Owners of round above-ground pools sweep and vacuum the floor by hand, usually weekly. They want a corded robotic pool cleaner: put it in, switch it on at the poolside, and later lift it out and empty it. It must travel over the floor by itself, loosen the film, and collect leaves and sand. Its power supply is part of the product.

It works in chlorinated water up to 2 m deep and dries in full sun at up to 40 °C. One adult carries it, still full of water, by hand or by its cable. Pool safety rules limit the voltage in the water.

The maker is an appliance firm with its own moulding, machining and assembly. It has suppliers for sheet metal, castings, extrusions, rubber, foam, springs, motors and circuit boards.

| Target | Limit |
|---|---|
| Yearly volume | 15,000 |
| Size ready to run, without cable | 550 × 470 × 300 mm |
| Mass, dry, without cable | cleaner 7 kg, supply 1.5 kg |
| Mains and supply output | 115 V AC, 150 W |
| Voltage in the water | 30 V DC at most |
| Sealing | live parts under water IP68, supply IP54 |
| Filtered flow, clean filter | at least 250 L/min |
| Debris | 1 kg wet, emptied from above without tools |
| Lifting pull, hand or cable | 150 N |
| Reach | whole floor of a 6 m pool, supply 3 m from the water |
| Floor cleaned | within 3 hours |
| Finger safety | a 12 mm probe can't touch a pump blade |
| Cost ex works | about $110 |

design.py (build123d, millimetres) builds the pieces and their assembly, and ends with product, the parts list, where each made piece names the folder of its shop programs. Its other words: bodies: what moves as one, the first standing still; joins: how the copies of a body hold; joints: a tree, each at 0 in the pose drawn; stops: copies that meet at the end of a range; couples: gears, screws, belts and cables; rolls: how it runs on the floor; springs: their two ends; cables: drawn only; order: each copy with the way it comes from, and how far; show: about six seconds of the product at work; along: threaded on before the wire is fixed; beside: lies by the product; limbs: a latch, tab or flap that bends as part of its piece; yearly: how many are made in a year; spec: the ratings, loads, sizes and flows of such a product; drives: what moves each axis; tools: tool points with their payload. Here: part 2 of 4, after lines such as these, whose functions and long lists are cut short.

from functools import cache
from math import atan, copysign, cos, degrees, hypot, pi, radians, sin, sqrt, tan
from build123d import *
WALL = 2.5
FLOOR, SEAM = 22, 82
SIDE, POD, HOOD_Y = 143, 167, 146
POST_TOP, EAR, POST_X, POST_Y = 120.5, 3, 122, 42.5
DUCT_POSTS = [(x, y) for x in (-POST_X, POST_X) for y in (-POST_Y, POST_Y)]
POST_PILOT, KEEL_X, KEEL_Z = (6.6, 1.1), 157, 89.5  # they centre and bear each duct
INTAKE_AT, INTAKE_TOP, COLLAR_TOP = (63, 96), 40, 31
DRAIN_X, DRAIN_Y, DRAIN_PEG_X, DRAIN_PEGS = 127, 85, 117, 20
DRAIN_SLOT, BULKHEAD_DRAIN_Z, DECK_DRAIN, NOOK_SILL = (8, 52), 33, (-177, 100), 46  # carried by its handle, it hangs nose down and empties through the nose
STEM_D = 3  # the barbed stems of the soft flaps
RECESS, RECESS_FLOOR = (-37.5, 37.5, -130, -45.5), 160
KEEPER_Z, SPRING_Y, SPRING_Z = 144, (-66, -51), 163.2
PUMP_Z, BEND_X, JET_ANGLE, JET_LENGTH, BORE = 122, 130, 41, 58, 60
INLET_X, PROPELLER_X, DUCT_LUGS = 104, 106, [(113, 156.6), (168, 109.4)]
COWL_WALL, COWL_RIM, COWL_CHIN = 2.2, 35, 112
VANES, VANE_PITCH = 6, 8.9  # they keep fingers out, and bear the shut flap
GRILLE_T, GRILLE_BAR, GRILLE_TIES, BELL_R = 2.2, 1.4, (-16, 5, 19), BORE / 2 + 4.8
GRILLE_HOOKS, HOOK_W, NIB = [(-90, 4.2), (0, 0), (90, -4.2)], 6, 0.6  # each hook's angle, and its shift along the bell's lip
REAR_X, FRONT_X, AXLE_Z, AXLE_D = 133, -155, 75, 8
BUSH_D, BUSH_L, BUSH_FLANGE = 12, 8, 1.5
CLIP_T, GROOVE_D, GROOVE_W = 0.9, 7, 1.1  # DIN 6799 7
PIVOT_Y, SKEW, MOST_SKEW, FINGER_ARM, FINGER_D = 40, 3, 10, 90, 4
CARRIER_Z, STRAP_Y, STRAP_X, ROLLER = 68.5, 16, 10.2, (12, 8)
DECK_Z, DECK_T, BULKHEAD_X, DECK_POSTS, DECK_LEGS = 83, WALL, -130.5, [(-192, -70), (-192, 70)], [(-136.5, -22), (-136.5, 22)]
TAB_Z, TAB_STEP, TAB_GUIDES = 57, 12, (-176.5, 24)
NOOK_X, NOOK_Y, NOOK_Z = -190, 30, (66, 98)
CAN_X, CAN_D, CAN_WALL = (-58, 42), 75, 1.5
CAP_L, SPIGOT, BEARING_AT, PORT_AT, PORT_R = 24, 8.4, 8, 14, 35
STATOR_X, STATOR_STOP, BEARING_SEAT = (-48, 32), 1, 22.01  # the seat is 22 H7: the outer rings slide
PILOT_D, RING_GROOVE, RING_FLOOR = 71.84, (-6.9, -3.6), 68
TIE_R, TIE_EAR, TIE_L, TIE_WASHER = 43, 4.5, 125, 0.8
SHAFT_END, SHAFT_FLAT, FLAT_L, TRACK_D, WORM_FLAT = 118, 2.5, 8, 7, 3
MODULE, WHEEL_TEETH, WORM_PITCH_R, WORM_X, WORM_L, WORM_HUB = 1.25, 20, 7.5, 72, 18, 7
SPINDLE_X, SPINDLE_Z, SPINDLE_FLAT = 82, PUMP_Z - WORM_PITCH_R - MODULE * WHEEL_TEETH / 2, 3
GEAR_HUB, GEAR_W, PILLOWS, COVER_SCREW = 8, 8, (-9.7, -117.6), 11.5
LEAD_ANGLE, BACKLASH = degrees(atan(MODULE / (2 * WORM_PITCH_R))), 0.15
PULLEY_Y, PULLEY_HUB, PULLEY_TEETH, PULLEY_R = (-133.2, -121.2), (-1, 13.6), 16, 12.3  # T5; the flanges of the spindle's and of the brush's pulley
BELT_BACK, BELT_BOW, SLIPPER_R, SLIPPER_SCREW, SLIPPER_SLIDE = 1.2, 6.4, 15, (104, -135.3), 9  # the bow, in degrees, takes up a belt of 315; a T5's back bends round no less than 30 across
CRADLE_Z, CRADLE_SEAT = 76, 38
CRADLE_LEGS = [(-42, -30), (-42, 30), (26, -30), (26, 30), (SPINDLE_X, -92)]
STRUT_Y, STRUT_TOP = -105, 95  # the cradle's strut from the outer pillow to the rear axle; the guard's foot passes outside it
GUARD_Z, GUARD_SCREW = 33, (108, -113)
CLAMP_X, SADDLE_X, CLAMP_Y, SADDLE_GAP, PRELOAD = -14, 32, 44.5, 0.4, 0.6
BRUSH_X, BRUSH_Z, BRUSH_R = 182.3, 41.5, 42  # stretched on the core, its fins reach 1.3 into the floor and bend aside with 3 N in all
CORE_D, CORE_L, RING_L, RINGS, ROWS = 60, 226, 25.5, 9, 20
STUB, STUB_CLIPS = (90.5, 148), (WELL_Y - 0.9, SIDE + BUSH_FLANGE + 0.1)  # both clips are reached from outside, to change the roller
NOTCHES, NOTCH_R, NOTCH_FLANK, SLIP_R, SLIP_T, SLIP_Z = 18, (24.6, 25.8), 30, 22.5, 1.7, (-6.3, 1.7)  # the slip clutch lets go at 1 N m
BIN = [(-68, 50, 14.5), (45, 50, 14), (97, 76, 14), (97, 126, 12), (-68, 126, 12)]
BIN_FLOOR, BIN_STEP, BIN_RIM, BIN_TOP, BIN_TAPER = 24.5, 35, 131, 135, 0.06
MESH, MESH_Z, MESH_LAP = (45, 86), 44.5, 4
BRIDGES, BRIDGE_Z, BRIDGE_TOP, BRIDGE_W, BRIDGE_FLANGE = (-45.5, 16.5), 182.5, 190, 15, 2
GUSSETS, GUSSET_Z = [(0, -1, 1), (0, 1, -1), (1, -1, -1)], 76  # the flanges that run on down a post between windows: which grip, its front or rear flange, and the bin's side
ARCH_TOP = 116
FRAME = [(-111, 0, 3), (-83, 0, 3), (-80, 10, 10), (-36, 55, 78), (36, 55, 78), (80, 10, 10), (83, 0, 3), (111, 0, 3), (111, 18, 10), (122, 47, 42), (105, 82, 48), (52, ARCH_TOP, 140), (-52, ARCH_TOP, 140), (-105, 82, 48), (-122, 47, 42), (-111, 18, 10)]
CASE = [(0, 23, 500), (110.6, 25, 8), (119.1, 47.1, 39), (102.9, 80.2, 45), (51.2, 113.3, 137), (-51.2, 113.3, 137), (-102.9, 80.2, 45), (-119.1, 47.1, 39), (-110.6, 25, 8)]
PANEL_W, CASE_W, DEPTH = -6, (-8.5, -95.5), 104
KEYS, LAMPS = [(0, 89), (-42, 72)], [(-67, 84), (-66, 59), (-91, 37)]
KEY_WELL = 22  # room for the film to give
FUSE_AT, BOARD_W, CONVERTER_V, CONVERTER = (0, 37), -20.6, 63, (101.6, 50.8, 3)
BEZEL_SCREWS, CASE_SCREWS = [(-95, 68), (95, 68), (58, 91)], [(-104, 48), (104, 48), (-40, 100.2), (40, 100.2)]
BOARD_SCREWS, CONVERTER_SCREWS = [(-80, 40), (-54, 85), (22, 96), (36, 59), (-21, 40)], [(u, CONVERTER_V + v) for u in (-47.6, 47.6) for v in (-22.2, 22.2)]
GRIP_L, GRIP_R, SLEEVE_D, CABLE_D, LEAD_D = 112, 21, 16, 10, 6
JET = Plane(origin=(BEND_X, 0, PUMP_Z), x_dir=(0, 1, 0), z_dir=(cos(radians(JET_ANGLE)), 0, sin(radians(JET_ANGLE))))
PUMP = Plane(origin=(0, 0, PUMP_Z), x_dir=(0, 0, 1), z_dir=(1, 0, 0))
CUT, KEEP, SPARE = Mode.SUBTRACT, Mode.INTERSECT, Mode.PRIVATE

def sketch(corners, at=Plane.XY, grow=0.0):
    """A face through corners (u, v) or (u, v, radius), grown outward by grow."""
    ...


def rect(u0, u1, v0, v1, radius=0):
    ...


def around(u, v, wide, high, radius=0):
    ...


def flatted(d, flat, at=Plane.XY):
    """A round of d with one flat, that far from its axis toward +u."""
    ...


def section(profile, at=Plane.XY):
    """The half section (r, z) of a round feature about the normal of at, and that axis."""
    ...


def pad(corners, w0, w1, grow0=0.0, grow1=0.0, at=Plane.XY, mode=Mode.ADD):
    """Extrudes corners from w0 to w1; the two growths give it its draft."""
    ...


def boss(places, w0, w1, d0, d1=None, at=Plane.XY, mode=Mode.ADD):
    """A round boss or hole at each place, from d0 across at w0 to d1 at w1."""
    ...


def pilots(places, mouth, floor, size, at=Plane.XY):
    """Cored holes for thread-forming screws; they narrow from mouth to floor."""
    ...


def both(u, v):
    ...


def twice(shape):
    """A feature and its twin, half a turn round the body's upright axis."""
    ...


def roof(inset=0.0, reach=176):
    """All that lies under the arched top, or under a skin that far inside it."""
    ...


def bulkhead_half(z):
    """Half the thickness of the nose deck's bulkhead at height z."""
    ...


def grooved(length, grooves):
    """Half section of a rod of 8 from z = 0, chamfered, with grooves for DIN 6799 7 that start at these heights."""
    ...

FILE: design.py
@cache
def make_axle_strap():
    with BuildPart() as strap:
        pad([(-14, 0), (14, 0), (14, 3), (6.6, 3, 1), (6, 6.8, 3.4), (-6, 6.8, 3.4), (-6.6, 3, 1), (-14, 3)], -6, 6, at=Plane.XZ)
        pad(around(0, 0, 27.6, 10, 2), 0, 7, 0, -0.15, mode=KEEP)
        boss([(0, 0)], -7, 7, AXLE_D, at=Plane.XZ, mode=CUT)
        boss(both(STRAP_X, 0), 0, 3, 3.9, mode=CUT)
    return strap.part


@cache
def make_axle_roller():
    with BuildPart() as roller:  # the nose rests on it, so that the axle swings freely
        bore, r, half = AXLE_D / 2 + 0.15, ROLLER[0] / 2, ROLLER[1] / 2
        revolve(*section([(bore + 0.3, -half), (r, -half), (r, half), (bore + 0.3, half), (bore, half - 0.3), (bore, 0.3 - half)]))
    return roller.part


def deck_box(wall=0.0, mode=Mode.ADD):
    """The deck's raised box over the tab's nook, or the room in it."""
    return pad(rect(-230, NOOK_X + 7 + wall, -45 - wall, 45 + wall, 2 + wall), DECK_Z - 1 + wall, NOOK_Z[1] + 0.5 + wall, 0.3, 0, mode=mode)


def deck_wells(mode=CUT):
    return boss(DECK_LEGS, CRADLE_SEAT + WALL, DECK_Z + DECK_T, 8.2, 9.2, mode=mode)


def nose_drains():
    """The planes of the flaps on the bulkhead's front and under the deck: z looks into the wall, x toward the free edge."""
    face = BULKHEAD_X - bulkhead_half(BULKHEAD_DRAIN_Z)
    return [*[Plane((face, s * DRAIN_Y, BULKHEAD_DRAIN_Z), (0.01, 0, -1), (1, 0, 0.01)) for s in (-1, 1)], Plane((*DECK_DRAIN, DECK_Z), (-1, 0, 0), (0, 0, 1))]


@cache
def drain_ways(k):
    """The slot behind one of those flaps, and the holes for its stems."""
    with BuildPart() as ways:
        pad(around(0, 0, *DRAIN_SLOT, 3), -1, WALL + 0.5, at=nose_drains()[k])
        boss([(DRAIN_PEG_X - DRAIN_X, s * DRAIN_PEGS) for s in (-1, 1)], -1, WALL + 0.5, STEM_D, at=nose_drains()[k])
    return ways.part


@cache
def make_nose_deck():
    """It walls the open nook and the axle's slots off from the pump's suction."""
    half = SIDE - WALL - 0.25
    with BuildPart() as bulkhead:
        pad([(BULKHEAD_X + s * bulkhead_half(z), z) for s, z in ((-1, FLOOR), (1, FLOOR), (1, DECK_Z), (-1, DECK_Z))], -SIDE, SIDE, at=Plane.XZ)
        pad([(-half, DECK_Z), (0.55 - half, FLOOR + WALL + 0.2, 4.5), (half - 0.55, FLOOR + WALL + 0.2, 4.5), (half, DECK_Z)], -140, -120, at=Plane.YZ, mode=KEEP)
    with BuildPart() as deck:
        pad(rect(-205, BULKHEAD_X + bulkhead_half(DECK_Z), -half, half), DECK_Z, DECK_Z + DECK_T)
        deck_box(2)
        for s in (-1, 1):
            pad(rect(NOOK_X + 5, NOOK_X + 6.4, *sorted((s * 46, s * (half - 2)))), DECK_Z + 1, NOOK_Z[1], 0.2, 0)
        deck_box(mode=CUT)
        add(roof(WALL + 0.25), mode=KEEP)
        add(bulkhead.part)
        for y, wide, z in ((0, 4, AXLE_Z + ROLLER[0] / 2), (-6.6, 1.6, AXLE_Z + 4.9), (6.6, 1.6, AXLE_Z + 4.9)):  # the roller's track and its two guides
            pad(rect(FRONT_X - 13, FRONT_X + 6, y - wide / 2, y + wide / 2), z, DECK_Z, 0, 0.05)
        pad(around(-KEEL_X, 0, 1.6, 10), DECK_Z + 1, KEEL_Z, 0.05, 0)
        boss(DECK_LEGS, CRADLE_SEAT, DECK_Z + 1, 12, 13)
        deck_wells()
        add([drain_ways(k) for k in range(3)], mode=CUT)
        boss(DECK_POSTS + DECK_LEGS, CRADLE_SEAT, DECK_Z + DECK_T, 3.9, mode=CUT)
    return deck.part


def tab_knob(wall=0.0, mode=Mode.ADD):
    return pad(rect(-201, NOOK_X + 4, TAB_STEP - 5, TAB_STEP + 5, 2), 75 - wall, 93 - wall, -wall, -0.3 - wall, mode=mode)


@cache
def make_steering_tab():
    y, back = PIVOT_Y - FINGER_ARM, TAB_GUIDES[0] + 8
    lands = [(FRONT_X - FINGER_D / 2 - 0.03 - FINGER_ARM * sin(radians(MOST_SKEW * (1 - k / 2))), y + k * TAB_STEP + s * 3) for k in range(3) for s in (-1, 1)]
    with BuildPart() as tab:  # all but its knob
        pad([(NOOK_X + 3, lands[0][1]), *lands, (back, y + 3 * TAB_STEP), (back, 56), (NOOK_X + 3, 56)], TAB_Z, TAB_Z + 3)
        pad(rect(NOOK_X + 3.4, NOOK_X + 5.2, -19, 43), TAB_Z + 1, 96, 0.35, 0)
        tab_knob()
        add(tab_knob(2, SPARE) & pad(rect(-210, NOOK_X + 1.5, 0, 30), 70, 95, 0.3, 0, mode=SPARE), mode=CUT)
        pad(rect(NOOK_X, NOOK_X + 3.6, TAB_STEP - 5, TAB_STEP + 5), TAB_Z, 75, 0.3, 0, mode=CUT)
        for s in (-1, 1):
            pad(rect(TAB_GUIDES[0] - 4, TAB_GUIDES[0] + 4, s * TAB_GUIDES[1] - 3.9, s * TAB_GUIDES[1] + 2 * TAB_STEP + 3.9, 3.9), TAB_Z, TAB_Z + 3, mode=CUT)
    return tab.part


# ======================================================================== Pump motor

def ties(turn=0):
    return [(TIE_R * cos(radians(45 + 90 * k + turn)), TIE_R * sin(radians(45 + 90 * k + turn))) for k in range(4)]


@cache
def make_motor_can():
    r, (x0, x1) = CAN_D / 2 - CAN_WALL, CAN_X
    with BuildPart() as can:
        revolve(*section([(r, x0 + 1.2), (r + 0.4, x0), (CAN_D / 2, x0), (CAN_D / 2, x1), (r + 0.4, x1), (r, x1 - 1.2)]))
        revolve(*section(rect(r - 0.5, r, STATOR_X[0] - STATOR_STOP, STATOR_X[0])))  # the stator's stop
    return can.part


@cache
def cap_moulding(stock=0.0):
    """z = 0 lies on the can's end; the port looks toward +x. Pilot, groove and bearing seat are turned from the stock."""
    seat, pilot, bore = BEARING_AT + 7, PILOT_D / 2 + stock, BEARING_SEAT / 2 - stock
    with BuildPart() as cap:
        revolve(*section([
            (31.7, -SPIGOT), (pilot - 0.4, -SPIGOT), (pilot, 0.6 - SPIGOT), (pilot + stock / 2, 0), (39.5, 0), (39.5, 3), (34.3, 3), (34, CAP_L, 4), (11.4, CAP_L), (10.99, CAP_L - 0.6), (10.99, seat + 2),
            (9.4, seat + 2), (9.4, seat), (bore, seat), (bore, BEARING_AT + 0.4), (bore + 0.4, BEARING_AT), (13.8, BEARING_AT), (14, CAP_L - 3), (31.3, CAP_L - 3, 1.5)]))
        with BuildPart(mode=SPARE) as ear:  # two gussets carry the rod's pull into the dome
            pad([(32.6, -9), (TIE_R + 5, -7.4, 2), (TIE_R + 5, 7.4, 2), (32.6, 9)], 0, TIE_EAR)
            slope = pad([(32, TIE_EAR), (TIE_R + 3, TIE_EAR), (32, 18)], -9, 9, at=Plane.XZ, mode=SPARE)
            add([slope & pad(rect(32.6, TIE_R + 4, v - 0.8, v + 0.8), TIE_EAR, 18, 0.15, 0, mode=SPARE) for v in (-6.4, 6.4)])
        add([ear.part.rotate(Axis.Z, 45 + 90 * k) for k in range(4)])
        pad(rect(31.5, PORT_R, -9.5, 9.5), 3, CAP_L - 0.5, 0, 0)
        pad([(30.9, -7.5), (33, -7.5), (33, 7.5), (30.9, 7.5)], 4, CAP_L - 2, 0, 0.2)
        boss(ties(), 0, TIE_EAR, 4.4, mode=CUT)
    return cap.part


@cache
def make_motor_cap():
    with BuildPart() as cap:
        add(cap_moulding())
        revolve(*section(rect(RING_FLOOR / 2, 37, *RING_GROOVE)), mode=CUT)
        boss([(0, PORT_AT)], 29, PORT_R + 1, 12, at=Plane.YZ, mode=CUT)  # M12 x 1.5
    return cap.part


@cache
def make_stator():
    """A steel yoke with two ferrite magnets, and the brush card with its terminals."""
    z0, z1 = STATOR_X
    with BuildPart() as stator:
        revolve(*section([(32, z0), (35.96, z0), (35.96, z1), (31, z1), (31, z1 - 1), (12.5, z1 - 1), (12.5, z1 - 3), (32, z1 - 3)]))
        magnet = revolve(*section(rect(23.6, 32, -41, 15)), 140, mode=SPARE).rotate(Axis.Z, 20)
        add(twice(magnet))
        for s in (-1, 1):
            pad(around(0, s * 19.1, 9, 16), z1 - 1, z1 + 8)
            pad(around(20, s * 10, 6.3, 0.8), z1 - 1, z1 + 10)
    return stator.part


@cache
def make_armature():
    with BuildPart() as armature:
        revolve(*section([(5.02, -49), (19, -49, 6), (19, -38), (23, -38), (23, 12), (19, 12), (19, 24, 6), (11, 24), (11, 43), (5.02, 43)]))
        slot = pad(rect(21.5, 24, -0.9, 0.9), -38, 12, mode=SPARE)
        add([slot.rotate(Axis.Z, 30 * k) for k in range(12)], mode=CUT)
    return armature.part


SHOULDERS = CAN_X[0] - BEARING_AT + PRELOAD, CAN_X[1] + BEARING_AT  # a wave washer at the front takes up the lengths' scatter
SET_SCREW_X = WORM_X + WORM_L + WORM_HUB / 2
JOURNAL_L, TRACK_RAMP, PROPELLER_PLAY, COLLAR_T = 7.2, 0.9, 0.2, 1.2  # the seals run on a smaller track, which the bearings pass without touching
COLLAR_X = PROPELLER_X - PROPELLER_PLAY - COLLAR_T


@cache
def make_motor_shaft():
    half = lambda s, shoulder: [
        (5, shoulder), (4, shoulder), (4, shoulder + s * JOURNAL_L), (TRACK_D / 2, shoulder + s * (JOURNAL_L + TRACK_RAMP)), (TRACK_D / 2, s * COLLAR_X), (3, s * COLLAR_X), (3, s * (SHAFT_END - 0.4)),
        (2.6, s * SHAFT_END), (1.8, s * SHAFT_END), (1.5, s * (SHAFT_END - 0.3)), (1.5, s * (SHAFT_END - 9)), (1.25, s * (SHAFT_END - 9)), (1.25, s * (SHAFT_END - 11)), (0, s * (SHAFT_END - 11.75))]
    with BuildPart() as shaft:
        revolve(*section(half(-1, SHOULDERS[0])[::-1] + half(1, SHOULDERS[1])))
        for s in (-1, 1):  # propeller seats: 6 with a flat
            pad(rect(SHAFT_FLAT, 5, -5, 5), s * (SHAFT_END - FLAT_L), s * (SHAFT_END + 1), mode=CUT)
        pad(rect(WORM_FLAT, 5, -5, 5), SET_SCREW_X - 3, SET_SCREW_X + 3, mode=CUT)
    return shaft.part


@cache
def make_worm():
    lead, tip, root = pi * MODULE, WORM_PITCH_R + MODULE, WORM_PITCH_R - 1.25 * MODULE
    gap = lambda r: lead / 4 + (r - WORM_PITCH_R) * tan(radians(20)) + 0.04
    groove = sketch([(root, -gap(root)), (tip + 0.3, -gap(tip + 0.3)), (tip + 0.3, gap(tip + 0.3)), (root, gap(root))], Plane.XZ)
    turn = Solid.sweep(groove, Wire([Edge.make_helix(lead, lead, WORM_PITCH_R)]), is_frenet=True)
    with BuildPart() as worm:  # one start, right hand
        revolve(*section(rect(TRACK_D / 2 + 0.01, tip, 0, WORM_L - 3)))
        for k in range(-1, 5):
            add(turn.moved(Location((0, 0, k * lead))), mode=CUT)
        revolve(*section([(TRACK_D / 2 + 0.01, WORM_L - 3), (root - 0.15, WORM_L - 3), (root - 0.15, WORM_L), (7.5, WORM_L), (7.5, WORM_L + WORM_HUB), (TRACK_D / 2 + 0.01, WORM_L + WORM_HUB)]))
        boss([(0, WORM_L + WORM_HUB / 2)], 0, 9, 3, at=Plane.YZ, mode=CUT)
    return worm.part


def keyed_bore(z0, z1):
    return extrude(flatted(AXLE_D + 0.1, SPINDLE_FLAT + 0.05, Plane.XY.offset(z0)), z1 - z0, dir=(0, 0, 1), mode=CUT)


@cache
def worm_wheel_blank():
    with BuildPart() as blank:
        tip = MODULE * (WHEEL_TEETH / 2 + 1)
        revolve(*section([(0, -GEAR_W / 2), (tip - 0.04, -GEAR_W / 2), (tip, 0), (tip - 0.04, GEAR_W / 2), (0, GEAR_W / 2)]))
        for s in (-1, 1):
            revolve(*section([(6.3, s * 1.3), (8.9, s * 1.3), (9.1, s * GEAR_W / 2), (6.2, s * GEAR_W / 2)]), mode=CUT)
            boss([(0, 0)], s * GEAR_W / 2, s * GEAR_HUB, 12.4, 12.2)
        keyed_bore(-GEAR_HUB, GEAR_HUB)
    return blank.part


@cache
def make_worm_wheel():
    """Its teeth lean at the worm's lead angle, right hand; they run in waterproof silicone grease, which the EPDM shaft seal beside them bears."""
    pitch, pressure = MODULE * WHEEL_TEETH / 2, radians(20)
    base, tip, root = pitch * cos(pressure), pitch + MODULE, pitch - 1.25 * MODULE
    involute = lambda r: sqrt(r * r - base * base) / base - atan(sqrt(r * r - base * base) / base)
    half = lambda r: (pi * MODULE / 2 - BACKLASH) / (2 * pitch) + involute(pitch) - involute(max(r, base))
    at = lambda r, a: (r * cos(a), r * sin(a))
    edges = []
    for k in range(WHEEL_TEETH):
        a, step = 2 * pi * k / WHEEL_TEETH, 2 * pi / WHEEL_TEETH
        rise, fall = ([at(r, a + s * half(r)) for r in (root, base, pitch + 0.2, tip)] for s in (-1, 1))
        edges += [Edge.make_line(*rise[:2]), Edge.make_three_point_arc(*rise[1:]), Edge.make_line(rise[3], fall[3]), Edge.make_three_point_arc(*fall[:0:-1]), Edge.make_line(fall[1], fall[0]), Edge.make_line(fall[0], at(root, a + step - half(root)))]
    twist = degrees(GEAR_W * tan(radians(LEAD_ANGLE)) / pitch)
    with BuildPart() as wheel:
        add(loft([Face(Wire(edges)).moved(Pos(0, 0, s * GEAR_W / 2) * Rot(0, 0, s * twist / 2)) for s in (-1, 1)], ruled=True, mode=SPARE))
        boss([(0, 0)], -GEAR_W / 2, GEAR_W / 2, 2 * root - 2, mode=CUT)
        add(worm_wheel_blank() & boss([(0, 0)], -GEAR_HUB, GEAR_HUB, 2 * root - 2, mode=SPARE))
    return wheel.part


SPINDLE_CLIP = 3  # from either end to the hub
SPINDLE_Y = PULLEY_Y[0] + PULLEY_HUB[0] - SPINDLE_CLIP, GEAR_HUB + SPINDLE_CLIP


@cache
def make_spindle():
    length = SPINDLE_Y[1] - SPINDLE_Y[0]
    with BuildPart() as spindle:
        revolve(*section(grooved(length, [SPINDLE_CLIP - GROOVE_W, length - SPINDLE_CLIP])))
        pad(rect(SPINDLE_FLAT, 5, -5, 5), -1, PULLEY_HUB[1] - PULLEY_HUB[0] + SPINDLE_CLIP, mode=CUT)
        pad(rect(SPINDLE_FLAT, 5, -5, 5), length - 2 * GEAR_HUB - SPINDLE_CLIP, length + 1, mode=CUT)
    return spindle.part


@cache
def make_pulley():
    with BuildPart() as pulley:
        boss([(0, 0)], 1.5, 9.5, 2 * PULLEY_R)
        gap = pad([(PULLEY_R - 1.3, -0.85), (PULLEY_R + 0.2, -1.55), (PULLEY_R + 0.2, 1.55), (PULLEY_R - 1.3, 0.85)], 1.5, 9.5, mode=SPARE)
        add([gap.rotate(Axis.Z, 360 * k / PULLEY_TEETH) for k in range(PULLEY_TEETH)], mode=CUT)
        revolve(*section([(0, 0), (PULLEY_R + 2, 0), (PULLEY_R + 2, 1.1), (PULLEY_R, 1.5), (0, 1.5)]))
        revolve(*section([(6.4, 2.5), (8.6, 2.5), (8.8, 9.5), (6.2, 9.5)]), mode=CUT)
        boss([(0, 0)], PULLEY_HUB[0], 0, 12.4)
        boss([(0, 0)], 9.5, PULLEY_HUB[1], 12.4, 12.3)
        keyed_bore(*PULLEY_HUB)
    return pulley.part


BELT_RUN = Vector(BRUSH_X - SPINDLE_X, 0, BRUSH_Z - SPINDLE_Z)
BELT = Plane((SPINDLE_X, sum(PULLEY_Y) / 2, SPINDLE_Z), BELT_RUN, (0, 1, 0))  # along the belt, and toward its lower strand


def lower_strand(u, out=0.0):
    """How far from the line of centres the bowed strand lies at u from a pulley, or a point that far outside it."""
    return (PULLEY_R + out - u * sin(radians(BELT_BOW))) / cos(radians(BELT_BOW))


@cache
def make_belt():
    span, corner = BELT_RUN.length, lower_strand(-PULLEY_R)
    loop = [(-PULLEY_R, -PULLEY_R, PULLEY_R), (span + PULLEY_R, -PULLEY_R, PULLEY_R), (span + PULLEY_R, corner, PULLEY_R), (span / 2, lower_strand(span / 2), SLIPPER_R + BELT_BACK), (-PULLEY_R, corner, PULLEY_R)]
    with BuildPart() as belt:
        pad(loop, -3, 3, BELT_BACK, BELT_BACK)
        pad(loop, -3, 3, 0.02, 0.02, mode=CUT)
    return belt.part


@cache
def slipper_tower(wall=0.0):
    nose, r = BELT.from_local_coords((BELT_RUN.length / 2, lower_strand(BELT_RUN.length / 2, BELT_BACK + SLIPPER_R))), SLIPPER_R - wall
    with BuildPart() as tower:
        boss([(nose.X, nose.Z)], 115, 140, 2 * r, at=Plane.XZ)
        pad([(nose.X - r - 0.3, GUARD_Z), (nose.X + r + 0.3, GUARD_Z), (nose.X + r, nose.Z), (nose.X - r, nose.Z)], 115, 140, at=Plane.XZ)
        pad(rect(117, 133, -132.4, -123.6, 3), GUARD_Z, 70, 0.35 - wall, -wall, mode=KEEP)
    return tower.part


@cache
def make_belt_slipper():
    """With the rear axle in, it is slid against the belt's back until the upper strand gives 2 mm under 1 N, and clamped by its screw."""
    x, y = SLIPPER_SCREW
    with BuildPart() as slipper:
        pad(rect(x - SLIPPER_SLIDE - 5, x + 31, -139.6, -123.25, 1), GUARD_Z, GUARD_Z + 2.2)
        add(slipper_tower())
        add(slipper_tower(2), mode=CUT)
        pad(around(x, y, 2 * SLIPPER_SLIDE + 3.8, 3.8, 1.85), GUARD_Z, GUARD_Z + 2.2, mode=CUT)
    return slipper.part


GUARD = [(64.3, GUARD_Z), (65.1, 119, 6), (98, 119, 10), (150, 88, 10), (210, 88), (210, GUARD_Z)]


@cache
def guard_room():
    """The belt's channel, and the ways of the spindle, the rear axle and the brush's pulley through its wall."""
    with BuildPart() as room:
        pad([(GUARD[0][0] - 0.05, GUARD_Z - 5), *GUARD[1:-1], (GUARD[-1][0], GUARD_Z - 5)], 110, 150, -1.6, -1.6, Plane.XZ)
        pad(rect(50, 220, -150, -122.1), GUARD_Z, 119, 0, -0.8, mode=KEEP)
        for x, z, r in ((SPINDLE_X, SPINDLE_Z, 7), (REAR_X, AXLE_Z, 4.6), (BRUSH_X, BRUSH_Z, 18)):
            pad([(x - r - 0.8, GUARD_Z), (x + r + 0.8, GUARD_Z), (x + r, z + r, 4), (x - r, z + r, 4)], 118, 124, at=Plane.XZ)
    return room.part


@cache
def make_belt_guard():
    x, y = GUARD_SCREW
    with BuildPart() as guard:
        pad(GUARD, 110, 150, at=Plane.XZ)
        pad(rect(50, 193, -137, -120.5), GUARD_Z, 119, 0, -0.8, mode=KEEP)
        pad(rect(x - 6, x + 6, -121.5, y + 5), GUARD_Z, GUARD_Z + 2.2)
        add(guard_room(), mode=CUT)
        boss([GUARD_SCREW], GUARD_Z, GUARD_Z + 2.2, 3.9, mode=CUT)
    return guard.part


@cache
def cradle_wells():
    with BuildPart() as wells:
        boss(CRADLE_LEGS, CRADLE_SEAT + WALL, CRADLE_Z + WALL, 8.2, 9.2)
    return wells.part


GEARBOX_X = CAN_X[1] + CAP_L + 0.3  # the motor's cap shuts this end
CLAMP_POSTS = [(x, s * CLAMP_Y) for x in (CLAMP_X, SADDLE_X) for s in (-1, 1)]
COVER_SCREWS = [(SPINDLE_X + s * COVER_SCREW, y) for s in (-1, 1) for y in (PILLOWS[0] - 5.8, PILLOWS[1] + 5)]

@cache
def make_cradle():
    top, (front, back) = CRADLE_Z + WALL, (SPINDLE_X + s * COVER_SCREW for s in (-1, 1))
    with BuildPart() as strut:  # the belt's pull seats its fork on the rear axle, which keeps the pulleys apart
        for z, grow in ((AXLE_Z - 4, -0.08), (STRUT_TOP, -0.2)):
            pad(rect(front - 1.2, REAR_X + 7, STRUT_Y - 1.2, STRUT_Y + 1.2), CRADLE_Z + 1.2, z, 0, grow)
        pad([(60, CRADLE_Z), (REAR_X - 15, CRADLE_Z), (REAR_X - 7, AXLE_Z - 4), (REAR_X + 8, AXLE_Z - 4), (REAR_X + 8, AXLE_Z + 7), (back + 4, STRUT_TOP), (60, STRUT_TOP)], 90, 120, at=Plane.XZ, mode=KEEP)
        boss([(REAR_X, AXLE_Z)], 90, 120, AXLE_D, at=Plane.XZ, mode=CUT)
        pad(rect(REAR_X - AXLE_D / 2, REAR_X + AXLE_D / 2, -120, -90), AXLE_Z - 5, AXLE_Z, 0.3, 0, mode=CUT)
        pad([(back, STRUT_Y), (REAR_X - 5, STRUT_Y), (back, STRUT_Y + 22)], CRADLE_Z, top)
        for x in (front, back):
            pad(rect(x - 0.8, x + 0.8, PILLOWS[1] + 7.5, STRUT_Y), top - 1, STRUT_TOP, 0.2, 0)
    with BuildPart() as cradle:
        pad([(-61, -50, 4), (66.5, -50, 4), (66.5, PILLOWS[1], 2), (100.5, PILLOWS[1], 2), (100.5, 14, 2), (46, 50, 6), (-61, 50, 4)], CRADLE_Z, top)
        for x in (CAN_X[0] + 1.5, CAN_X[1] - 1.5):  # saddles, which stand between the caps' flanges
            pad(around(x, 0, 2.2, 86), top - 1, 104, 0.25, 0)
        boss([(0, PUMP_Z)], -70, 60, CAN_D, at=Plane.YZ, mode=CUT)
        for u, v in ties():
            if v < 0:
                pad([(u - 2.3, PUMP_Z + v - 2.4, 2), (u + 2.3, PUMP_Z + v - 2.4, 2), (u + 2.6, 110), (u - 2.6, 110)], -70, 60, at=Plane.YZ, mode=CUT)
        boss(CLAMP_POSTS, top - 1, KEEPER_Z, 10, 8)
        boss(CLAMP_POSTS, CRADLE_Z, KEEPER_Z - 14, 5.8, 4.4, mode=CUT)
        pilots(CLAMP_POSTS, KEEPER_Z, KEEPER_Z - 14, 3.5)
        for y in (-10, 10):  # ribs that keep the worm in mesh
            pad(rect(0, 98, y - 0.8, y + 0.8), CRADLE_Z - 12, CRADLE_Z, 0, 0.15)
        pad(around(SPINDLE_X, PILLOWS[1] + 1.2, 8, 1.4), CRADLE_SEAT, CRADLE_Z, 0, 0.36)  # it bars the slot in the belt's guard
        boss(CRADLE_LEGS, CRADLE_SEAT, CRADLE_Z + 1, 12.4, 13.4)
        boss(CRADLE_LEGS[::3], CRADLE_SEAT - 2.5, CRADLE_SEAT, 12.35, 12.4)  # two feet pilot on their bosses
        boss(CRADLE_LEGS[::3], CRADLE_SEAT - 2.5, CRADLE_SEAT, 7.7, 7.55, mode=CUT)
        pad(rect(GEARBOX_X, 100, PILLOWS[0] - 3, 13.5, 1), top - 1, SPINDLE_Z, 0.25, 0)  # the worm wheel's trough, which holds its grease
        pad(rect(GEARBOX_X + 1.5, 98, PILLOWS[0], 11.5), top, SPINDLE_Z, -0.25, 0, mode=CUT)
        pad(rect(60, 80, PILLOWS[0] - 0.1, 11.6), 94, SPINDLE_Z, -0.1, 0, mode=CUT)
        pad(rect(98.15, 99.85, -4.35, 4.35), SPINDLE_Z, PUMP_Z - 2, 0.15, -0.05)  # it shuts the cover's slot under the shaft
        boss([(0, PUMP_Z)], 95, 105, TRACK_D + 0.8, at=Plane.YZ, mode=CUT)
        pad(rect(SPINDLE_X - COVER_SCREW, SPINDLE_X + COVER_SCREW, PILLOWS[1] + 0.3, PILLOWS[1] + 3.3), top - 1, SPINDLE_Z, 0.25, 0)
        boss(COVER_SCREWS, top - 1, SPINDLE_Z, 7.4, 6.9)
        add(strut.part)
        boss(COVER_SCREWS, CRADLE_Z, SPINDLE_Z - 10, 3.8, 3.3, mode=CUT)
        pilots(COVER_SCREWS, SPINDLE_Z, SPINDLE_Z - 10, 2.9)
        boss([(SPINDLE_X, SPINDLE_Z)], 5, 125, BUSH_D, at=Plane.XZ, mode=CUT)
        add(cradle_wells(), mode=CUT)
        boss(CRADLE_LEGS, CRADLE_SEAT, CRADLE_SEAT + WALL, 3.9, mode=CUT)
    return cradle.part


@cache
def gear_room():
    with BuildPart() as room:
        pad([(PILLOWS[0] - 0.2, 95), (11.6, 95), (11.1, PUMP_Z + 10.3, 8), (PILLOWS[0] + 0.2, PUMP_Z + 10.3, 8)], 60, 100, at=Plane.YZ)
        pad(rect(50, 98, -20, 20), 95, 140, 0.2, -0.3, mode=KEEP)
        boss([(SPINDLE_X, SPINDLE_Z)], 5, 125, BUSH_D, at=Plane.XZ)
    return room.part


SHAFT_SLOT = [(-4.7, 100), (4.7, 100), (4.4, PUMP_Z + 4, 4.3), (-4.4, PUMP_Z + 4, 4.3)]


@cache
def make_gear_cover():
    with BuildPart() as box:
        pad([(PILLOWS[0] - 2.05, SPINDLE_Z), (13.5, SPINDLE_Z), (13.1, PUMP_Z + 12.3, 10), (PILLOWS[0] - 1.6, PUMP_Z + 12.3, 10)], 60, 105, at=Plane.YZ)
        pad(rect(GEARBOX_X - 0.1, 100.1, -20, 20), SPINDLE_Z, 140, 0, -0.35, mode=KEEP)
    with BuildPart() as cover:
        pad(rect(66.8, 97.2, PILLOWS[1], PILLOWS[0] - 1, 2), SPINDLE_Z, SPINDLE_Z + 2.2)
        boss([(SPINDLE_X, SPINDLE_Z)], -PILLOWS[0] + 1, -PILLOWS[1], BUSH_D + 4.4, at=Plane.XZ)
        pad(rect(60, 105, -125, 20), 90, SPINDLE_Z, mode=CUT)
        add(box.part)
        add(gear_room(), mode=CUT)
        pad(SHAFT_SLOT, 95, 105, at=Plane.YZ, mode=CUT)
        boss(COVER_SCREWS, SPINDLE_Z, SPINDLE_Z + 2.2, 3.3, mode=CUT)
    return cover.part


CLAMP = [(-49.3, KEEPER_Z), (-37.3, KEEPER_Z), (-34.5, PUMP_Z + CAN_D / 2 - 0.02, 2), (34.5, PUMP_Z + CAN_D / 2 - 0.02, 2), (37.3, KEEPER_Z), (49.3, KEEPER_Z)]


@cache
def make_motor_clamp():
    top = CLAMP[2][1] + 3
    with BuildPart() as clamp:
        pad([*CLAMP, (49.3, KEEPER_Z + 3), (39.8, KEEPER_Z + 3), (37, top, 4), (-37, top, 4), (-39.8, KEEPER_Z + 3), (-49.3, KEEPER_Z + 3)], -30, 20, at=Plane.YZ)
        x0, x1 = CLAMP_X - 7, CLAMP_X + 6.5
        pad([(x0, -49), (x1, -49), (x1, -47.8), (7, -47.8), (7, -33), (x1, -20), (x1, 49), (x0, 49)], KEEPER_Z, 170, 0, -0.4, mode=KEEP)  # the wide foot is the latch's keeper
        boss(CLAMP_POSTS[:2], KEEPER_Z, KEEPER_Z + 3, 3.9, mode=CUT)
    return clamp.part


SADDLE = [(y, z + SADDLE_GAP if z == KEEPER_Z else z, *radius) for y, z, *radius in CLAMP]


@cache
def make_motor_saddle():
    """Its screws draw the gap under its feet shut, and so hold the worm down in its wheel."""
    foot, top = SADDLE[0][1] + 3, CLAMP[2][1] + 3
    with BuildPart() as saddle:
        pad([*SADDLE, (49.3, foot), (39.8, foot), (37, top, 4), (-37, top, 4), (-39.8, foot), (-49.3, foot)], SADDLE_X - 7, SADDLE_X + 7, at=Plane.YZ)
        pad(around(SADDLE_X, 0, 12, 98), KEEPER_Z, 170, 0, -0.4, mode=KEEP)
        rib = pad([(-35, top - 1), (35, top - 1), (22, top + 8, 8), (-22, top + 8, 8)], SADDLE_X - 2, SADDLE_X + 2, at=Plane.YZ, mode=SPARE)
        add(rib & pad(around(SADDLE_X, 0, 2.2, 80), top - 1, top + 9, 0.15, 0, mode=SPARE))
        boss(CLAMP_POSTS[2:], KEEPER_Z, foot, 3.9, mode=CUT)
    return saddle.part


# ======================================================================== Propellers and ducts

# Five left-hand blades: at 3000 rpm they drive 300 L/min against 9.5 kPa with 0.27 N m, and the brush turns the way of travel.
# Of that head the intakes take 5.2 kPa, grille and duct 0.9 and the jet 1.8, which leaves 1.6 for the filter.
HUB_L, BLADES, BLADE = 12.7, 5, [(7, 3.7, -4.8, 1.2), (BORE / 2, 13, -5.5, 0.8)]  # radius, half chord, half rise, half thickness
CLUTCH = (9, 12, 8)  # its hub across, its shell across, its shell's length


@cache
def make_propeller():
    with BuildPart() as propeller:
        ends = [sketch([(-c, HUB_L / 2 - h - t), (c, HUB_L / 2 + h - t), (c, HUB_L / 2 + h + t), (-c, HUB_L / 2 - h + t)], Plane.YZ.offset(r)) for r, c, h, t in BLADE]
        blade = loft(ends, ruled=True, mode=SPARE)
        add([blade.rotate(Axis.Z, 360 * k / BLADES) for k in range(BLADES)])
        boss([(0, 0)], -1, 14, BORE - 2, mode=KEEP)
        revolve(*section([(0, 0), (8.35, 0), (8.5, HUB_L / 2), (8.35, HUB_L), (0, HUB_L)]))
        boss([(0, 0)], 0, CLUTCH[2], CLUTCH[1] - 0.09, mode=CUT)
        boss([(0, 0)], 0, HUB_L + 1, CLUTCH[0] + 0.6, mode=CUT)
    return propeller.part


MITRE = Plane(origin=(BEND_X, 0, PUMP_Z), x_dir=(0, 1, 0), z_dir=(cos(radians(JET_ANGLE / 2)), 0, sin(radians(JET_ANGLE / 2))))
DUCT_END = JET_LENGTH - COWL_WALL - 0.2


@cache
def duct_legs(wall=0.0, more=0.0):
    """The level leg with its bell mouth, and the rising leg; they meet in a mitre."""
    r, flare, lip = BORE / 2 + wall, 0.012, 0.01 + wall / 4
    level = [(0, INLET_X - more), (r + 3 - lip, INLET_X - more), (r + 3, INLET_X + lip), (r + flare * (BEND_X - INLET_X - 3), INLET_X + 3), (r - flare * 20, BEND_X + 20), (0, BEND_X + 20)]
    rising = [(0, -20), (r - flare * 20, -20), (r + flare * (DUCT_END + more), DUCT_END + more - lip), (r + flare * DUCT_END - lip, DUCT_END + more), (0, DUCT_END + more)]
    legs = section(level, Plane(PUMP.origin, JET.x_dir, PUMP.z_dir)), section(rising, JET)
    return [Solid.revolve(face, 360, axis).rotate(axis, 180).split(MITRE, side) for (face, axis), side in zip(legs, (Keep.BOTTOM, Keep.TOP))]


@cache
def duct_half():
    x, y = DUCT_POSTS[3]
    with BuildPart() as half:
        add(duct_legs(1.8))
        boss(DUCT_LUGS, -3, 0, 7, at=Plane.XZ)
        pad([(x - 12, 26), (x + 7, 26), (x + 5.5, y + 5.5, 5), (x - 5.5, y + 5.5, 5)], POST_TOP, POST_TOP + EAR)
        pad([(KEEL_X - 11, KEEL_Z), (KEEL_X + 3, KEEL_Z), (KEEL_X + 3, 107.2), (KEEL_X - 11, 95)], -1.7, 1.7, at=Plane.XZ)  # its keel
        nib = [(INLET_X, BORE / 2 + 1), (INLET_X + 2.4, BORE / 2 + 1), (INLET_X + 2.4, BELL_R - 1.4), (INLET_X + 0.5, BELL_R + NIB), (INLET_X, BELL_R + NIB)]
        extrude(sketch(nib, Plane.XY.offset(PUMP_Z - GRILLE_HOOKS[0][1] + HOOK_W / 2 + 0.1)), 4, dir=(0, -0.22, 1))  # a ramp above, and a square ledge below for the grille's hook
        add(duct_legs(0, 1), mode=CUT)
        across = Plane(origin=JET.origin, x_dir=JET.z_dir, z_dir=(0, 1, 0))
        for k in range(VANES):
            add(pad(around(DUCT_END - 7, VANE_PITCH * (k - (VANES - 1) / 2), 9, 1.3, 0.4), 0, 33, 0, 0.3, across, SPARE) & duct_legs(0.9)[1])
        split(bisect_by=Plane.XZ, keep=Keep.BOTTOM)
        boss([(x, y)], POST_TOP, POST_TOP + EAR, 4.2, mode=CUT)
        r = POST_PILOT[0] / 2 + 0.05  # the post's pilot slides home in this groove as the duct goes over its propeller
        pad([(x - 14, y - r), (x + r, y - r, r - 0.05), (x + r, y + r, r - 0.05), (x - 14, y + r)], POST_TOP, POST_TOP + POST_PILOT[1] + 0.1, mode=CUT)
    return half.part


@cache
def make_right_duct():
    with BuildPart() as duct:
        add(duct_half())
        boss(DUCT_LUGS, -1, 2.5, 2.6, 2.4, Plane.XZ)
    return duct.part


@cache
def make_left_duct():
    with BuildPart() as duct:
        add(duct_half())
        mirror(about=Plane.XZ, mode=Mode.REPLACE)
        boss(DUCT_LUGS, 0, 3, 2.7, at=Plane.XZ, mode=CUT)
    return duct.part


@cache
def make_inlet_grille():
    """z = 0 lies on the duct's mouth, and +x is up. It goes down over the shaft; its hooks hold the bell's lip, and two snap under the duct's nibs."""
    lip, slot = BELL_R, VANE_PITCH - GRILLE_BAR
    with BuildPart() as grille:
        for k in range(6):
            pad(around(0, VANE_PITCH * (k - 2.5), 70, GRILLE_BAR), -GRILLE_T, 0)
        for x in GRILLE_TIES:
            pad(around(x, 0, GRILLE_BAR, 70), -GRILLE_T, 0)
        boss([(0, 0)], -GRILLE_T, 0, BORE + 5, mode=KEEP)
        revolve(*section(rect(BORE / 2 + 1.5, lip + 1.9, -GRILLE_T, 0)))
        pad(rect(-40, 0, -slot / 2, slot / 2), -GRILLE_T, 0, mode=CUT)
        hook = [(lip + 0.05, -GRILLE_T), (lip + 1.8, -GRILLE_T), (lip + 1.6, 2.6), (lip - 1.2, 2.6), (lip - 1.2, 1.75), (lip + 0.05, 0.55)]
        add([pad(hook, v - HOOK_W / 2, v + HOOK_W / 2, at=Plane.XZ, mode=SPARE).rotate(Axis.Z, a) for a, v in GRILLE_HOOKS])
        add(grille_windows(), mode=CUT)
    return grille.part


@cache
def grille_windows():
    lip = BELL_R
    with BuildPart() as window:
        pad([(lip - 1.5, -GRILLE_T), (lip + 0.05, -GRILLE_T), (lip + 0.05, 0.55), (lip - 1.2, 1.75), (lip - 1.45, 1.75)], -HOOK_W / 2 - 0.3, HOOK_W / 2 + 0.3, at=Plane.XZ)
    return [window.part.moved(Rot(0, 0, a) * Pos(0, -v, 0)) for a, v in GRILLE_HOOKS]


# ======================================================================== Brush

@cache
def make_brush_core():
    with BuildPart() as core:
        revolve(*section(rect(CORE_D / 2 - 2, CORE_D / 2, -CORE_L / 2, CORE_L / 2)))
    return core.part


@cache
def make_brush_ring():
    with BuildPart() as ring:
        bore = CORE_D / 2 - 1.5  # stretched 5% over the core
        revolve(*section([(bore, -RING_L / 2), (31.9, -RING_L / 2), (32.1, 0), (31.9, RING_L / 2), (bore, RING_L / 2)]))
        fin = [(31, -0.9), (BRUSH_R - 0.15, -0.45, 0.4), (BRUSH_R - 0.15, 0.45, 0.4), (31, 0.9)]
        fins = [pad(fin, 0, s * (RING_L / 2 - 0.4), 0.12, 0, mode=SPARE) for s in (-1, 1)]
        add([fins[k % 2].rotate(Axis.Z, 360 * k / ROWS) for k in range(ROWS)])
    return ring.part


def notch(low):
    """A V of the slip clutch, from its root down to that radius."""
    half = (NOTCH_R[1] - low) / tan(radians(NOTCH_FLANK))
    return [(low, -half), (NOTCH_R[1], 0, 1), (low, half)]


END_BORE = (STUB[0] - CORE_L / 2, SLIP_Z[0] - 0.2)  # drilled true, for it steadies the stub


@cache
def make_brush_end():
    """z = 0 lies on the core's end. It turns on the stub when the slip hub in its notched recess lets go."""
    r, (inner, floor) = CORE_D / 2 - 2, END_BORE
    with BuildPart() as end:
        revolve(*section([(0, 2), (CORE_D / 2 - 0.3, 2), (CORE_D / 2 - 0.3, 0), (r - 0.04, 0), (r - 0.14, -6), (r - 0.6, floor - 2), (6.5, floor - 2), (6.3, inner), (0, inner)]))
        boss([(0, 0)], floor, 2, 2 * NOTCH_R[0] - 0.16, 2 * NOTCH_R[0], mode=CUT)
        vee = pad(notch(NOTCH_R[0] - 0.4), floor, 2, -0.08, 0, mode=SPARE)
        add([vee.rotate(Axis.Z, 360 * k / NOTCHES) for k in range(NOTCHES)], mode=CUT)
        rib = pad([(6, floor - 1), (22, floor - 1), (22, floor - 3), (6, inner + 3)], -1, 1, at=Plane.XZ, mode=SPARE) & pad(rect(5, 23, -0.55, 0.55), inner, floor, 0, 0.18, mode=SPARE)
        add([rib.rotate(Axis.Z, 60 * k + 30) for k in range(6)])
        boss([(15.5 * cos(radians(120 * k + 60)), 15.5 * sin(radians(120 * k + 60))) for k in range(3)], floor - 3, floor + 1, 9, mode=CUT)  # the core floods, and so doesn't buoy the cleaner up from below
        boss([(0, 0)], inner, floor, AXLE_D + 0.1, mode=CUT)
    return end.part


@cache
def make_slip_hub():
    """Six spring arms hold their noses in the brush end's notches; a jam lifts each 1 mm with 7 N, and they ratchet."""
    (z0, z1), reach, inside, outside = SLIP_Z, 720 / NOTCHES, SLIP_R - SLIP_T / 2, SLIP_R + SLIP_T / 2
    with BuildPart() as anchor:
        add(revolve(*section([(inside + 0.04, z0), (outside - 0.04, z0), (outside + 0.04, z1), (inside - 0.04, z1)]), 2 * reach, mode=SPARE).rotate(Axis.Z, -reach))
        pad(rect(5, SLIP_R, -1.1, 1.1), z0, z1, -0.08, 0)
        low, root, high = notch(NOTCH_R[0] - 0.3)
        nose = pad([(inside - 0.2, low[1]), low, root, high, (inside - 0.2, high[1])], z0, z1, -0.09, -0.01, mode=SPARE)
        add([nose.rotate(Axis.Z, s * reach) for s in (-1, 1)])
        hollow = pad([(inside - 1, -1.3), (outside + 0.2, 0, 0.5), (inside - 1, 1.3)], z0, z1, 0.08, 0, mode=SPARE)
        add([hollow.rotate(Axis.Z, s * reach) for s in (-1, 1)], mode=CUT)
    with BuildPart() as hub:
        face = STUB_CLIPS[0] - CORE_L / 2
        revolve(*section([(0, z0 - 0.1), (6.1, z0 - 0.1), (6.2, z1), (6.2, face), (0, face)]))
        add([anchor.part.rotate(Axis.Z, 120 * k) for k in range(3)])
        keyed_bore(z0 - 0.1, face)
    return hub.part


STUB_GROOVES, STUB_FLAT = [y - STUB[0] for y in STUB_CLIPS], PULLEY_HUB[1] - PULLEY_Y[1] - STUB[0]


@cache
def make_brush_stub():
    with BuildPart() as stub:
        revolve(*section(grooved(STUB[1] - STUB[0], STUB_GROOVES)))
        pad(rect(SPINDLE_FLAT, 5, -5, 5), -1, STUB_FLAT, mode=CUT)
    return stub.part


# ======================================================================== Intakes and basket

@cache
def intake_slits():
    with BuildPart() as slits:
        for s in (-1, 1):
            pad([(s * 20.2, FLOOR - 3), (s * 22, FLOOR - 3), (s * 21.6, COLLAR_TOP + 0.1), (s * 20.35, COLLAR_TOP + 0.1)], -6.3, 6.3, at=Plane.YZ)
    return slits.part


def intake_throat(mode=CUT):
    return pad(around(0, 0, 32, 28, 4), FLOOR - 2, INTAKE_TOP, 1.6, 0, mode=mode)


@cache
def make_intake():
    with BuildPart() as intake:
        pad(around(0, 0, 47, 47, 2), FLOOR - 1.5, FLOOR)
        pad(around(0, 0, 36, 31, 5.5), FLOOR, INTAKE_TOP, 1.3, 0)
        for s in (-1, 1):
            pad([(s * 19, FLOOR - 1), (s * 20.3, FLOOR - 1), (s * 20.4, COLLAR_TOP + 0.1), (s * 21.2, COLLAR_TOP + 0.1), (s * 21.2, COLLAR_TOP + 0.7), (s * 20, COLLAR_TOP + 3.2), (s * 19.2, COLLAR_TOP + 3.2)], -6, 6, at=Plane.YZ)
            pad(around(s * 19.2, 0, 2, 1.4), FLOOR, COLLAR_TOP, 0.1, 0)  # locates it in the collar
        for s in (-1, 1):
            pad(around(14, s * 21.4, 10, 1.6), FLOOR - 1.5, FLOOR - 1, mode=CUT)
        intake_throat()
        add(intake_slits(), mode=CUT)
    return intake.part


def bin_wall(z, inset=0.0):
    """How far a bin's wall at height z lies outside the rim's outline."""
    return -WALL - inset - BIN_TAPER * (BIN_TOP - z)


@cache
def bin_form(inset=0.0):
    """The far bin: deep ahead, and stepped up over its intake."""
    with BuildPart() as form:
        pad(BIN, BIN_FLOOR + inset, BIN_TOP, bin_wall(BIN_FLOOR + inset, inset), bin_wall(BIN_TOP, inset))
        pad([(BIN_STEP - inset - 1, 20), (120, 20), (120, INTAKE_TOP + inset), (BIN_STEP - inset, INTAKE_TOP + inset)], -140, -30, at=Plane.XZ, mode=CUT)
    return form.part


def mesh_places():
    """The planes of the far bin's seven windows, on the inside of its walls; each normal looks inward."""
    z, places = MESH_Z + MESH[1] / 2, []
    for wall, distances in ((0, (36.5, 82.5)), (1, (26.4,)), (3, (36, 82.5, 129)), (4, (38,))):  # from the corner where each wall begins
        start, end = (Vector(*BIN[k % len(BIN)][:2], z) for k in (wall, wall + 1))
        along = (end - start).normalized()
        inward = Vector(-along.Y, along.X)
        places += [Plane(start + along * d - inward * bin_wall(z, 2), -along, inward + Vector(0, 0, BIN_TAPER)) for d in distances]
    return places


@cache
def bin_windows(side):
    """The windows' inner (1) or outer (-1) halves. They are bevelled each way from a plane that runs from the inner top edge to the outer bottom edge."""
    wide, high = (size - 2 * MESH_LAP for size in MESH)
    with BuildPart() as windows:
        for place in mesh_places():
            slant = Plane(place.offset(-1).location * Rot(degrees(atan(2 / high)), 0, 0))
            pad(around(0, 0, wide, high, 3), 0, side * 2.4, 0, 0.7, slant)
    return windows.part


def spanning(*half):
    """A line from the near bin's rim over the motor to the far bin's, from its far half."""
    return [*[(-y, *rest) for y, *rest in half[::-1]], *half]


BRIDGE = spanning((19.5, BRIDGE_Z, 8), (43, BIN_TOP), (43.3, BIN_RIM))  # the grips' inner edge
COVER_PEGS = [(-53, 90), (65, 90)]
FLAP_PEGS = [(INTAKE_AT[0] - 23, INTAKE_AT[1] + s * 10) for s in (-1, 1)]


@cache
def make_basket():
    with BuildPart() as one:
        add(bin_form())
        pad(BIN, BIN_RIM, BIN_TOP, 0, -0.1)
        add([bin_form(2), bin_windows(1), bin_windows(-1)], mode=CUT)
        pad(around(*INTAKE_AT, 36, 31, 5.5), INTAKE_TOP - 4, INTAKE_TOP + 1, 1.8, 1.9)  # a skirt over the intake's neck
        pad(around(*INTAKE_AT, 36, 31, 5.5), INTAKE_TOP - 4, INTAKE_TOP, 0.55, 0.25, mode=CUT)
        pad(around(*INTAKE_AT, 32, 28, 4), INTAKE_TOP - 1, INTAKE_TOP + 3, mode=CUT)
        boss(FLAP_PEGS, INTAKE_TOP - 1, INTAKE_TOP + 3, STEM_D, mode=CUT)
    with BuildPart() as basket:
        add(twice(one.part))
        back = spanning((25.3, BRIDGE_TOP, 11), (50.3, BIN_TOP), (54.4, BIN_TOP), (54.4, BIN_RIM))
        arch = pad([*BRIDGE, *back[::-1]], -60, 60, at=Plane.YZ, mode=SPARE)
        hollow = pad(spanning((23.5, BRIDGE_TOP - 3, 8), (47.5, BIN_TOP), (47.8, BIN_RIM)), -60, 60, at=Plane.YZ, mode=SPARE)
        for x in BRIDGES:  # the grips: channels, open below, with 23 for fingers over the motor
            outer, inner = (pad(around(x, 0, wide, 120), BIN_RIM, BRIDGE_TOP + 1, 0, -0.6, mode=SPARE) for wide in (BRIDGE_W, BRIDGE_W - 2 * BRIDGE_FLANGE))
            add((arch & outer) - (hollow & inner))
        for grip, flange, s in GUSSETS:
            x = BRIDGES[grip] + flange * (BRIDGE_W - BRIDGE_FLANGE) / 2
            gusset = pad([(s * BRIDGE[-1][0], BIN_RIM), (s * 53.5, BIN_RIM), (s * 56.5, GUSSET_Z)], x - 2, x + 2, at=Plane.YZ, mode=SPARE)
            add(gusset & pad(around(x, 0, BRIDGE_FLANGE, 120), GUSSET_Z, BIN_RIM, -0.5, 0, mode=SPARE))
    return basket.part


@cache
def make_bin_cover():
    with BuildPart() as cover:
        pad(BIN, BIN_TOP, BIN_TOP + 2, -0.6, -0.6)
        pad(BIN, BIN_RIM, BIN_TOP, bin_wall(BIN_RIM, 2), bin_wall(BIN_TOP, 2))  # it seats in the bin's taper all round
        pad(BIN, BIN_RIM, BIN_TOP, bin_wall(BIN_RIM, 3.4), bin_wall(BIN_RIM, 3.5), mode=CUT)
        for x, y in COVER_PEGS:
            revolve(*section([(0, BIN_TOP + 1), (1.8, BIN_TOP + 1), (1.6, BIN_TOP + 18), (0.8, BIN_TOP + 20), (0, BIN_TOP + 20)], Plane((x, y, 0))))
    return cover.part


@cache
def make_cover_float():
    """The cover's grip. It keeps the cleaner upright, and through it the lid holds cover and basket down against the flow."""
    with BuildPart() as block:
        pad(BIN, BIN_TOP + 2, 200, -3.5, -4.7)
        add(roof(WALL + 0.5), mode=KEEP)
        pad(rect(RECESS[0] - 4.5, RECESS[1] + 4.5, 0, 140), RECESS_FLOOR - WALL - 0.5, 200, 0, 0.8, mode=CUT)
        pad(rect(-10, 10, 40, 64, 3), BIN_TOP, 200, 0, 1.2, mode=CUT)  # the latch's way
        boss(COVER_PEGS, BIN_TOP + 2, BIN_TOP + 21, 3.1, 2.7, mode=CUT)
    return block.part


@cache
def make_filter_mesh():
    with BuildPart() as mesh:
        pad(around(0, 0, *MESH, 2), 0, 0.5)
    return mesh.part


def stems(places, z, wall, way):
    """Barbed stems that stand on a flap's face at z, and are pulled through a wall."""
    r = STEM_D / 2
    for x, y in places:
        revolve(*section([(0, 0), (r, 0), (r, wall), (r + 0.8, wall), (r + 0.8, wall + 0.6), (1, wall + 3), (0, wall + 3)], Plane((x, y, z), z_dir=(0, 0, way))))


@cache
def make_intake_flap():
    with BuildPart() as flap:
        pad([(-27, -16.5, 2), (18.5, -16.5, 6), (18.5, 16.5, 6), (-27, 16.5, 2)], 0, 1)
        stems([(x - INTAKE_AT[0], y - INTAKE_AT[1]) for x, y in FLAP_PEGS], 0, 2, -1)
    return flap.part


@cache
def make_drain_flap():
    with BuildPart() as flap:
        pad(rect(DRAIN_PEG_X - DRAIN_X - 5, 7, -30, 30, 2), 0, 1)
        stems([(DRAIN_PEG_X - DRAIN_X, s * DRAIN_PEGS) for s in (-1, 1)], 1, WALL, 1)
    return flap.part


# ======================================================================== Detangler

@cache
def make_detangler_grip():
    half, ribs = GRIP_L / 2, 19
    waist = lambda z: GRIP_R - 0.8 - 2.2 * (z / 42) ** 2
    skin = [p for k in range(ribs) for z in [4.2 * (k - (ribs - 1) / 2)] for p in ((waist(z) - 0.7, z - 1.7), (waist(z), z - 1), (waist(z), z + 1), (waist(z) - 0.7, z + 1.7))]
    end = lambda s: [(17.2, s * 44, 10), (GRIP_R + 0.5, s * (half - 3.5), 1.5), (GRIP_R + 0.5, s * half, 1.5), (18, s * half), (17.7, s * (half - 3)), (14.8, s * 46)]
    with BuildPart() as grip:
        revolve(*section([(14.3, 0), *end(-1)[::-1], *skin, *end(1)]))
    return grip.part


@cache
def make_detangler_cone():
    """z = 0 lies on the grip's end; the bore bites 0.3 into the cable's foamed jacket."""
    with BuildPart() as cone:
        revolve(*section([(17.6, -2.8), (17.8, 0.3), (19, 0.3), (19, 2), (10.5, 14, 22), (9, 26), (CABLE_D / 2 - 0.3, 26), (CABLE_D / 2 - 0.3, 23), (6.6, 23), (SLEEVE_D / 2 + 0.04, 20), (SLEEVE_D / 2 + 0.11, 13), (SLEEVE_D / 2 + 0.3, 11), (16, 0.5), (16.1, -2.8)]))
    return cone.part


@cache
def make_detangler_sleeve():
    with BuildPart() as sleeve:
        revolve(*section(rect(SLEEVE_D / 2 - 2, SLEEVE_D / 2, -GRIP_L / 2 - 20, GRIP_L / 2 + 20)))
    return sleeve.part


# ======================================================================== Power supply

def strap_hook():
    """On top of a frame whose plate's back lies at w = CASE_W[0]."""
    w, top = CASE_W[0], ARCH_TOP
    pad(rect(-7, 7, top - 1, top + 5.6, 1), w, w + 2.5)
    pad(rect(-9, 9, top + 3.3, top + 5.8, 1.2), w, w + 7, 0, -0.1)


@cache
def arch_frame():
    """The black arch with its rim in front and its skirt behind."""
    w = CASE_W[0]
    with BuildPart() as skirt:
        pad(FRAME, w - 12, w, -0.3, 0)
        pad(FRAME, w - 12, w, -2.3, -2.5, mode=CUT)
        pad(CASE, w - 13, w, 0.5, 0.15, mode=CUT)
    with BuildPart() as frame:
        pad(FRAME, w, 0, 0, -0.3)
        pad(FRAME, PANEL_W, 0, -3.8, -3.4, mode=CUT)
        add(skirt.part)
        strap_hook()
    return frame.part


def panel_holes(w0, w1, key=5):
    boss(KEYS, w0, w1, key, mode=CUT)
    boss(LAMPS, w0, w1, 4, mode=CUT)


@cache
def make_supply_bezel():
    with BuildPart() as bezel:
        add(arch_frame())
        boss(BEZEL_SCREWS, CASE_W[0] - 7.5, CASE_W[0], 6, 6.2)
        pilots(BEZEL_SCREWS, CASE_W[0] - 7.5, CASE_W[0] + 0.8, 2.9)
        panel_holes(CASE_W[0], PANEL_W, KEY_WELL)
    return bezel.part


@cache
def make_supply_panel():
    with BuildPart() as panel:
        pad(FRAME, 0, 0.2, -4.2, -4.2)
    return panel.part


@cache
def make_key_stud():
    """It hangs in its web between the panel's film and a switch; z = 0 lies on the case's inner face."""
    with BuildPart() as stud:
        revolve(*section([(0, -2.7), (2.2, -2.7), (2.2, -1.5), (6.5, -1.5), (6.5, 0), (5, 0), (4.8, -0.8), (2.2, -0.8), (2.1, 4.95), (0, 4.95)]))
    return stud.part


@cache
def make_supply_gasket():
    with BuildPart() as gasket:
        pad(CASE, 0, 1.5, -0.1, -0.1)
        pad(CASE, 0, 1.5, -WALL - 0.1, -WALL - 0.1, mode=CUT)
    return gasket.part


@cache
def case_room():
    with BuildPart() as room:
        pad(CASE, CASE_W[1], CASE_W[0] - WALL, -WALL, -WALL - 0.9)
    return room.part


@cache
def make_supply_case():
    w0, w1 = CASE_W
    with BuildPart() as case:
        pad(CASE, w1 + 1, w0, 0, -0.9)
        add(case_room(), mode=CUT)
        boss(BEZEL_SCREWS, w0 - 9.7, w0 - 1, 10.4, 10.8)
        boss(BEZEL_SCREWS, w0 - 7.6, w0, 6.5, 6.8, mode=CUT)
        boss(BEZEL_SCREWS, w0 - 10, w0 - 7, 3.3, mode=CUT)
        boss(BOARD_SCREWS, BOARD_W + 1.6, w0 - 1, 6, 6.3)
        pilots(BOARD_SCREWS, BOARD_W, w0 - 1.8, 2.9)
        boss(CASE_SCREWS, w0 - 45, w0 - 1, 7.4, 8.4)
        pilots(CASE_SCREWS, w0 - 45, w0 - 31, 3.5)
        boss(CASE_SCREWS, w0 - 31, w0, 3.4, 4.1, mode=CUT)
        panel_holes(w0 - WALL, w0)
        boss([FUSE_AT], w0 - WALL, w0, 12.2, mode=CUT)
    return case.part


MIDDLE = Plane.XY.offset(-DEPTH / 2)


@cache
def back_wells():
    with BuildPart() as wells:
        boss(CASE_SCREWS, CASE_W[1] - WALL - 1, CASE_W[0] - 45 - WALL, 8.4, 7.3)
    return wells.part
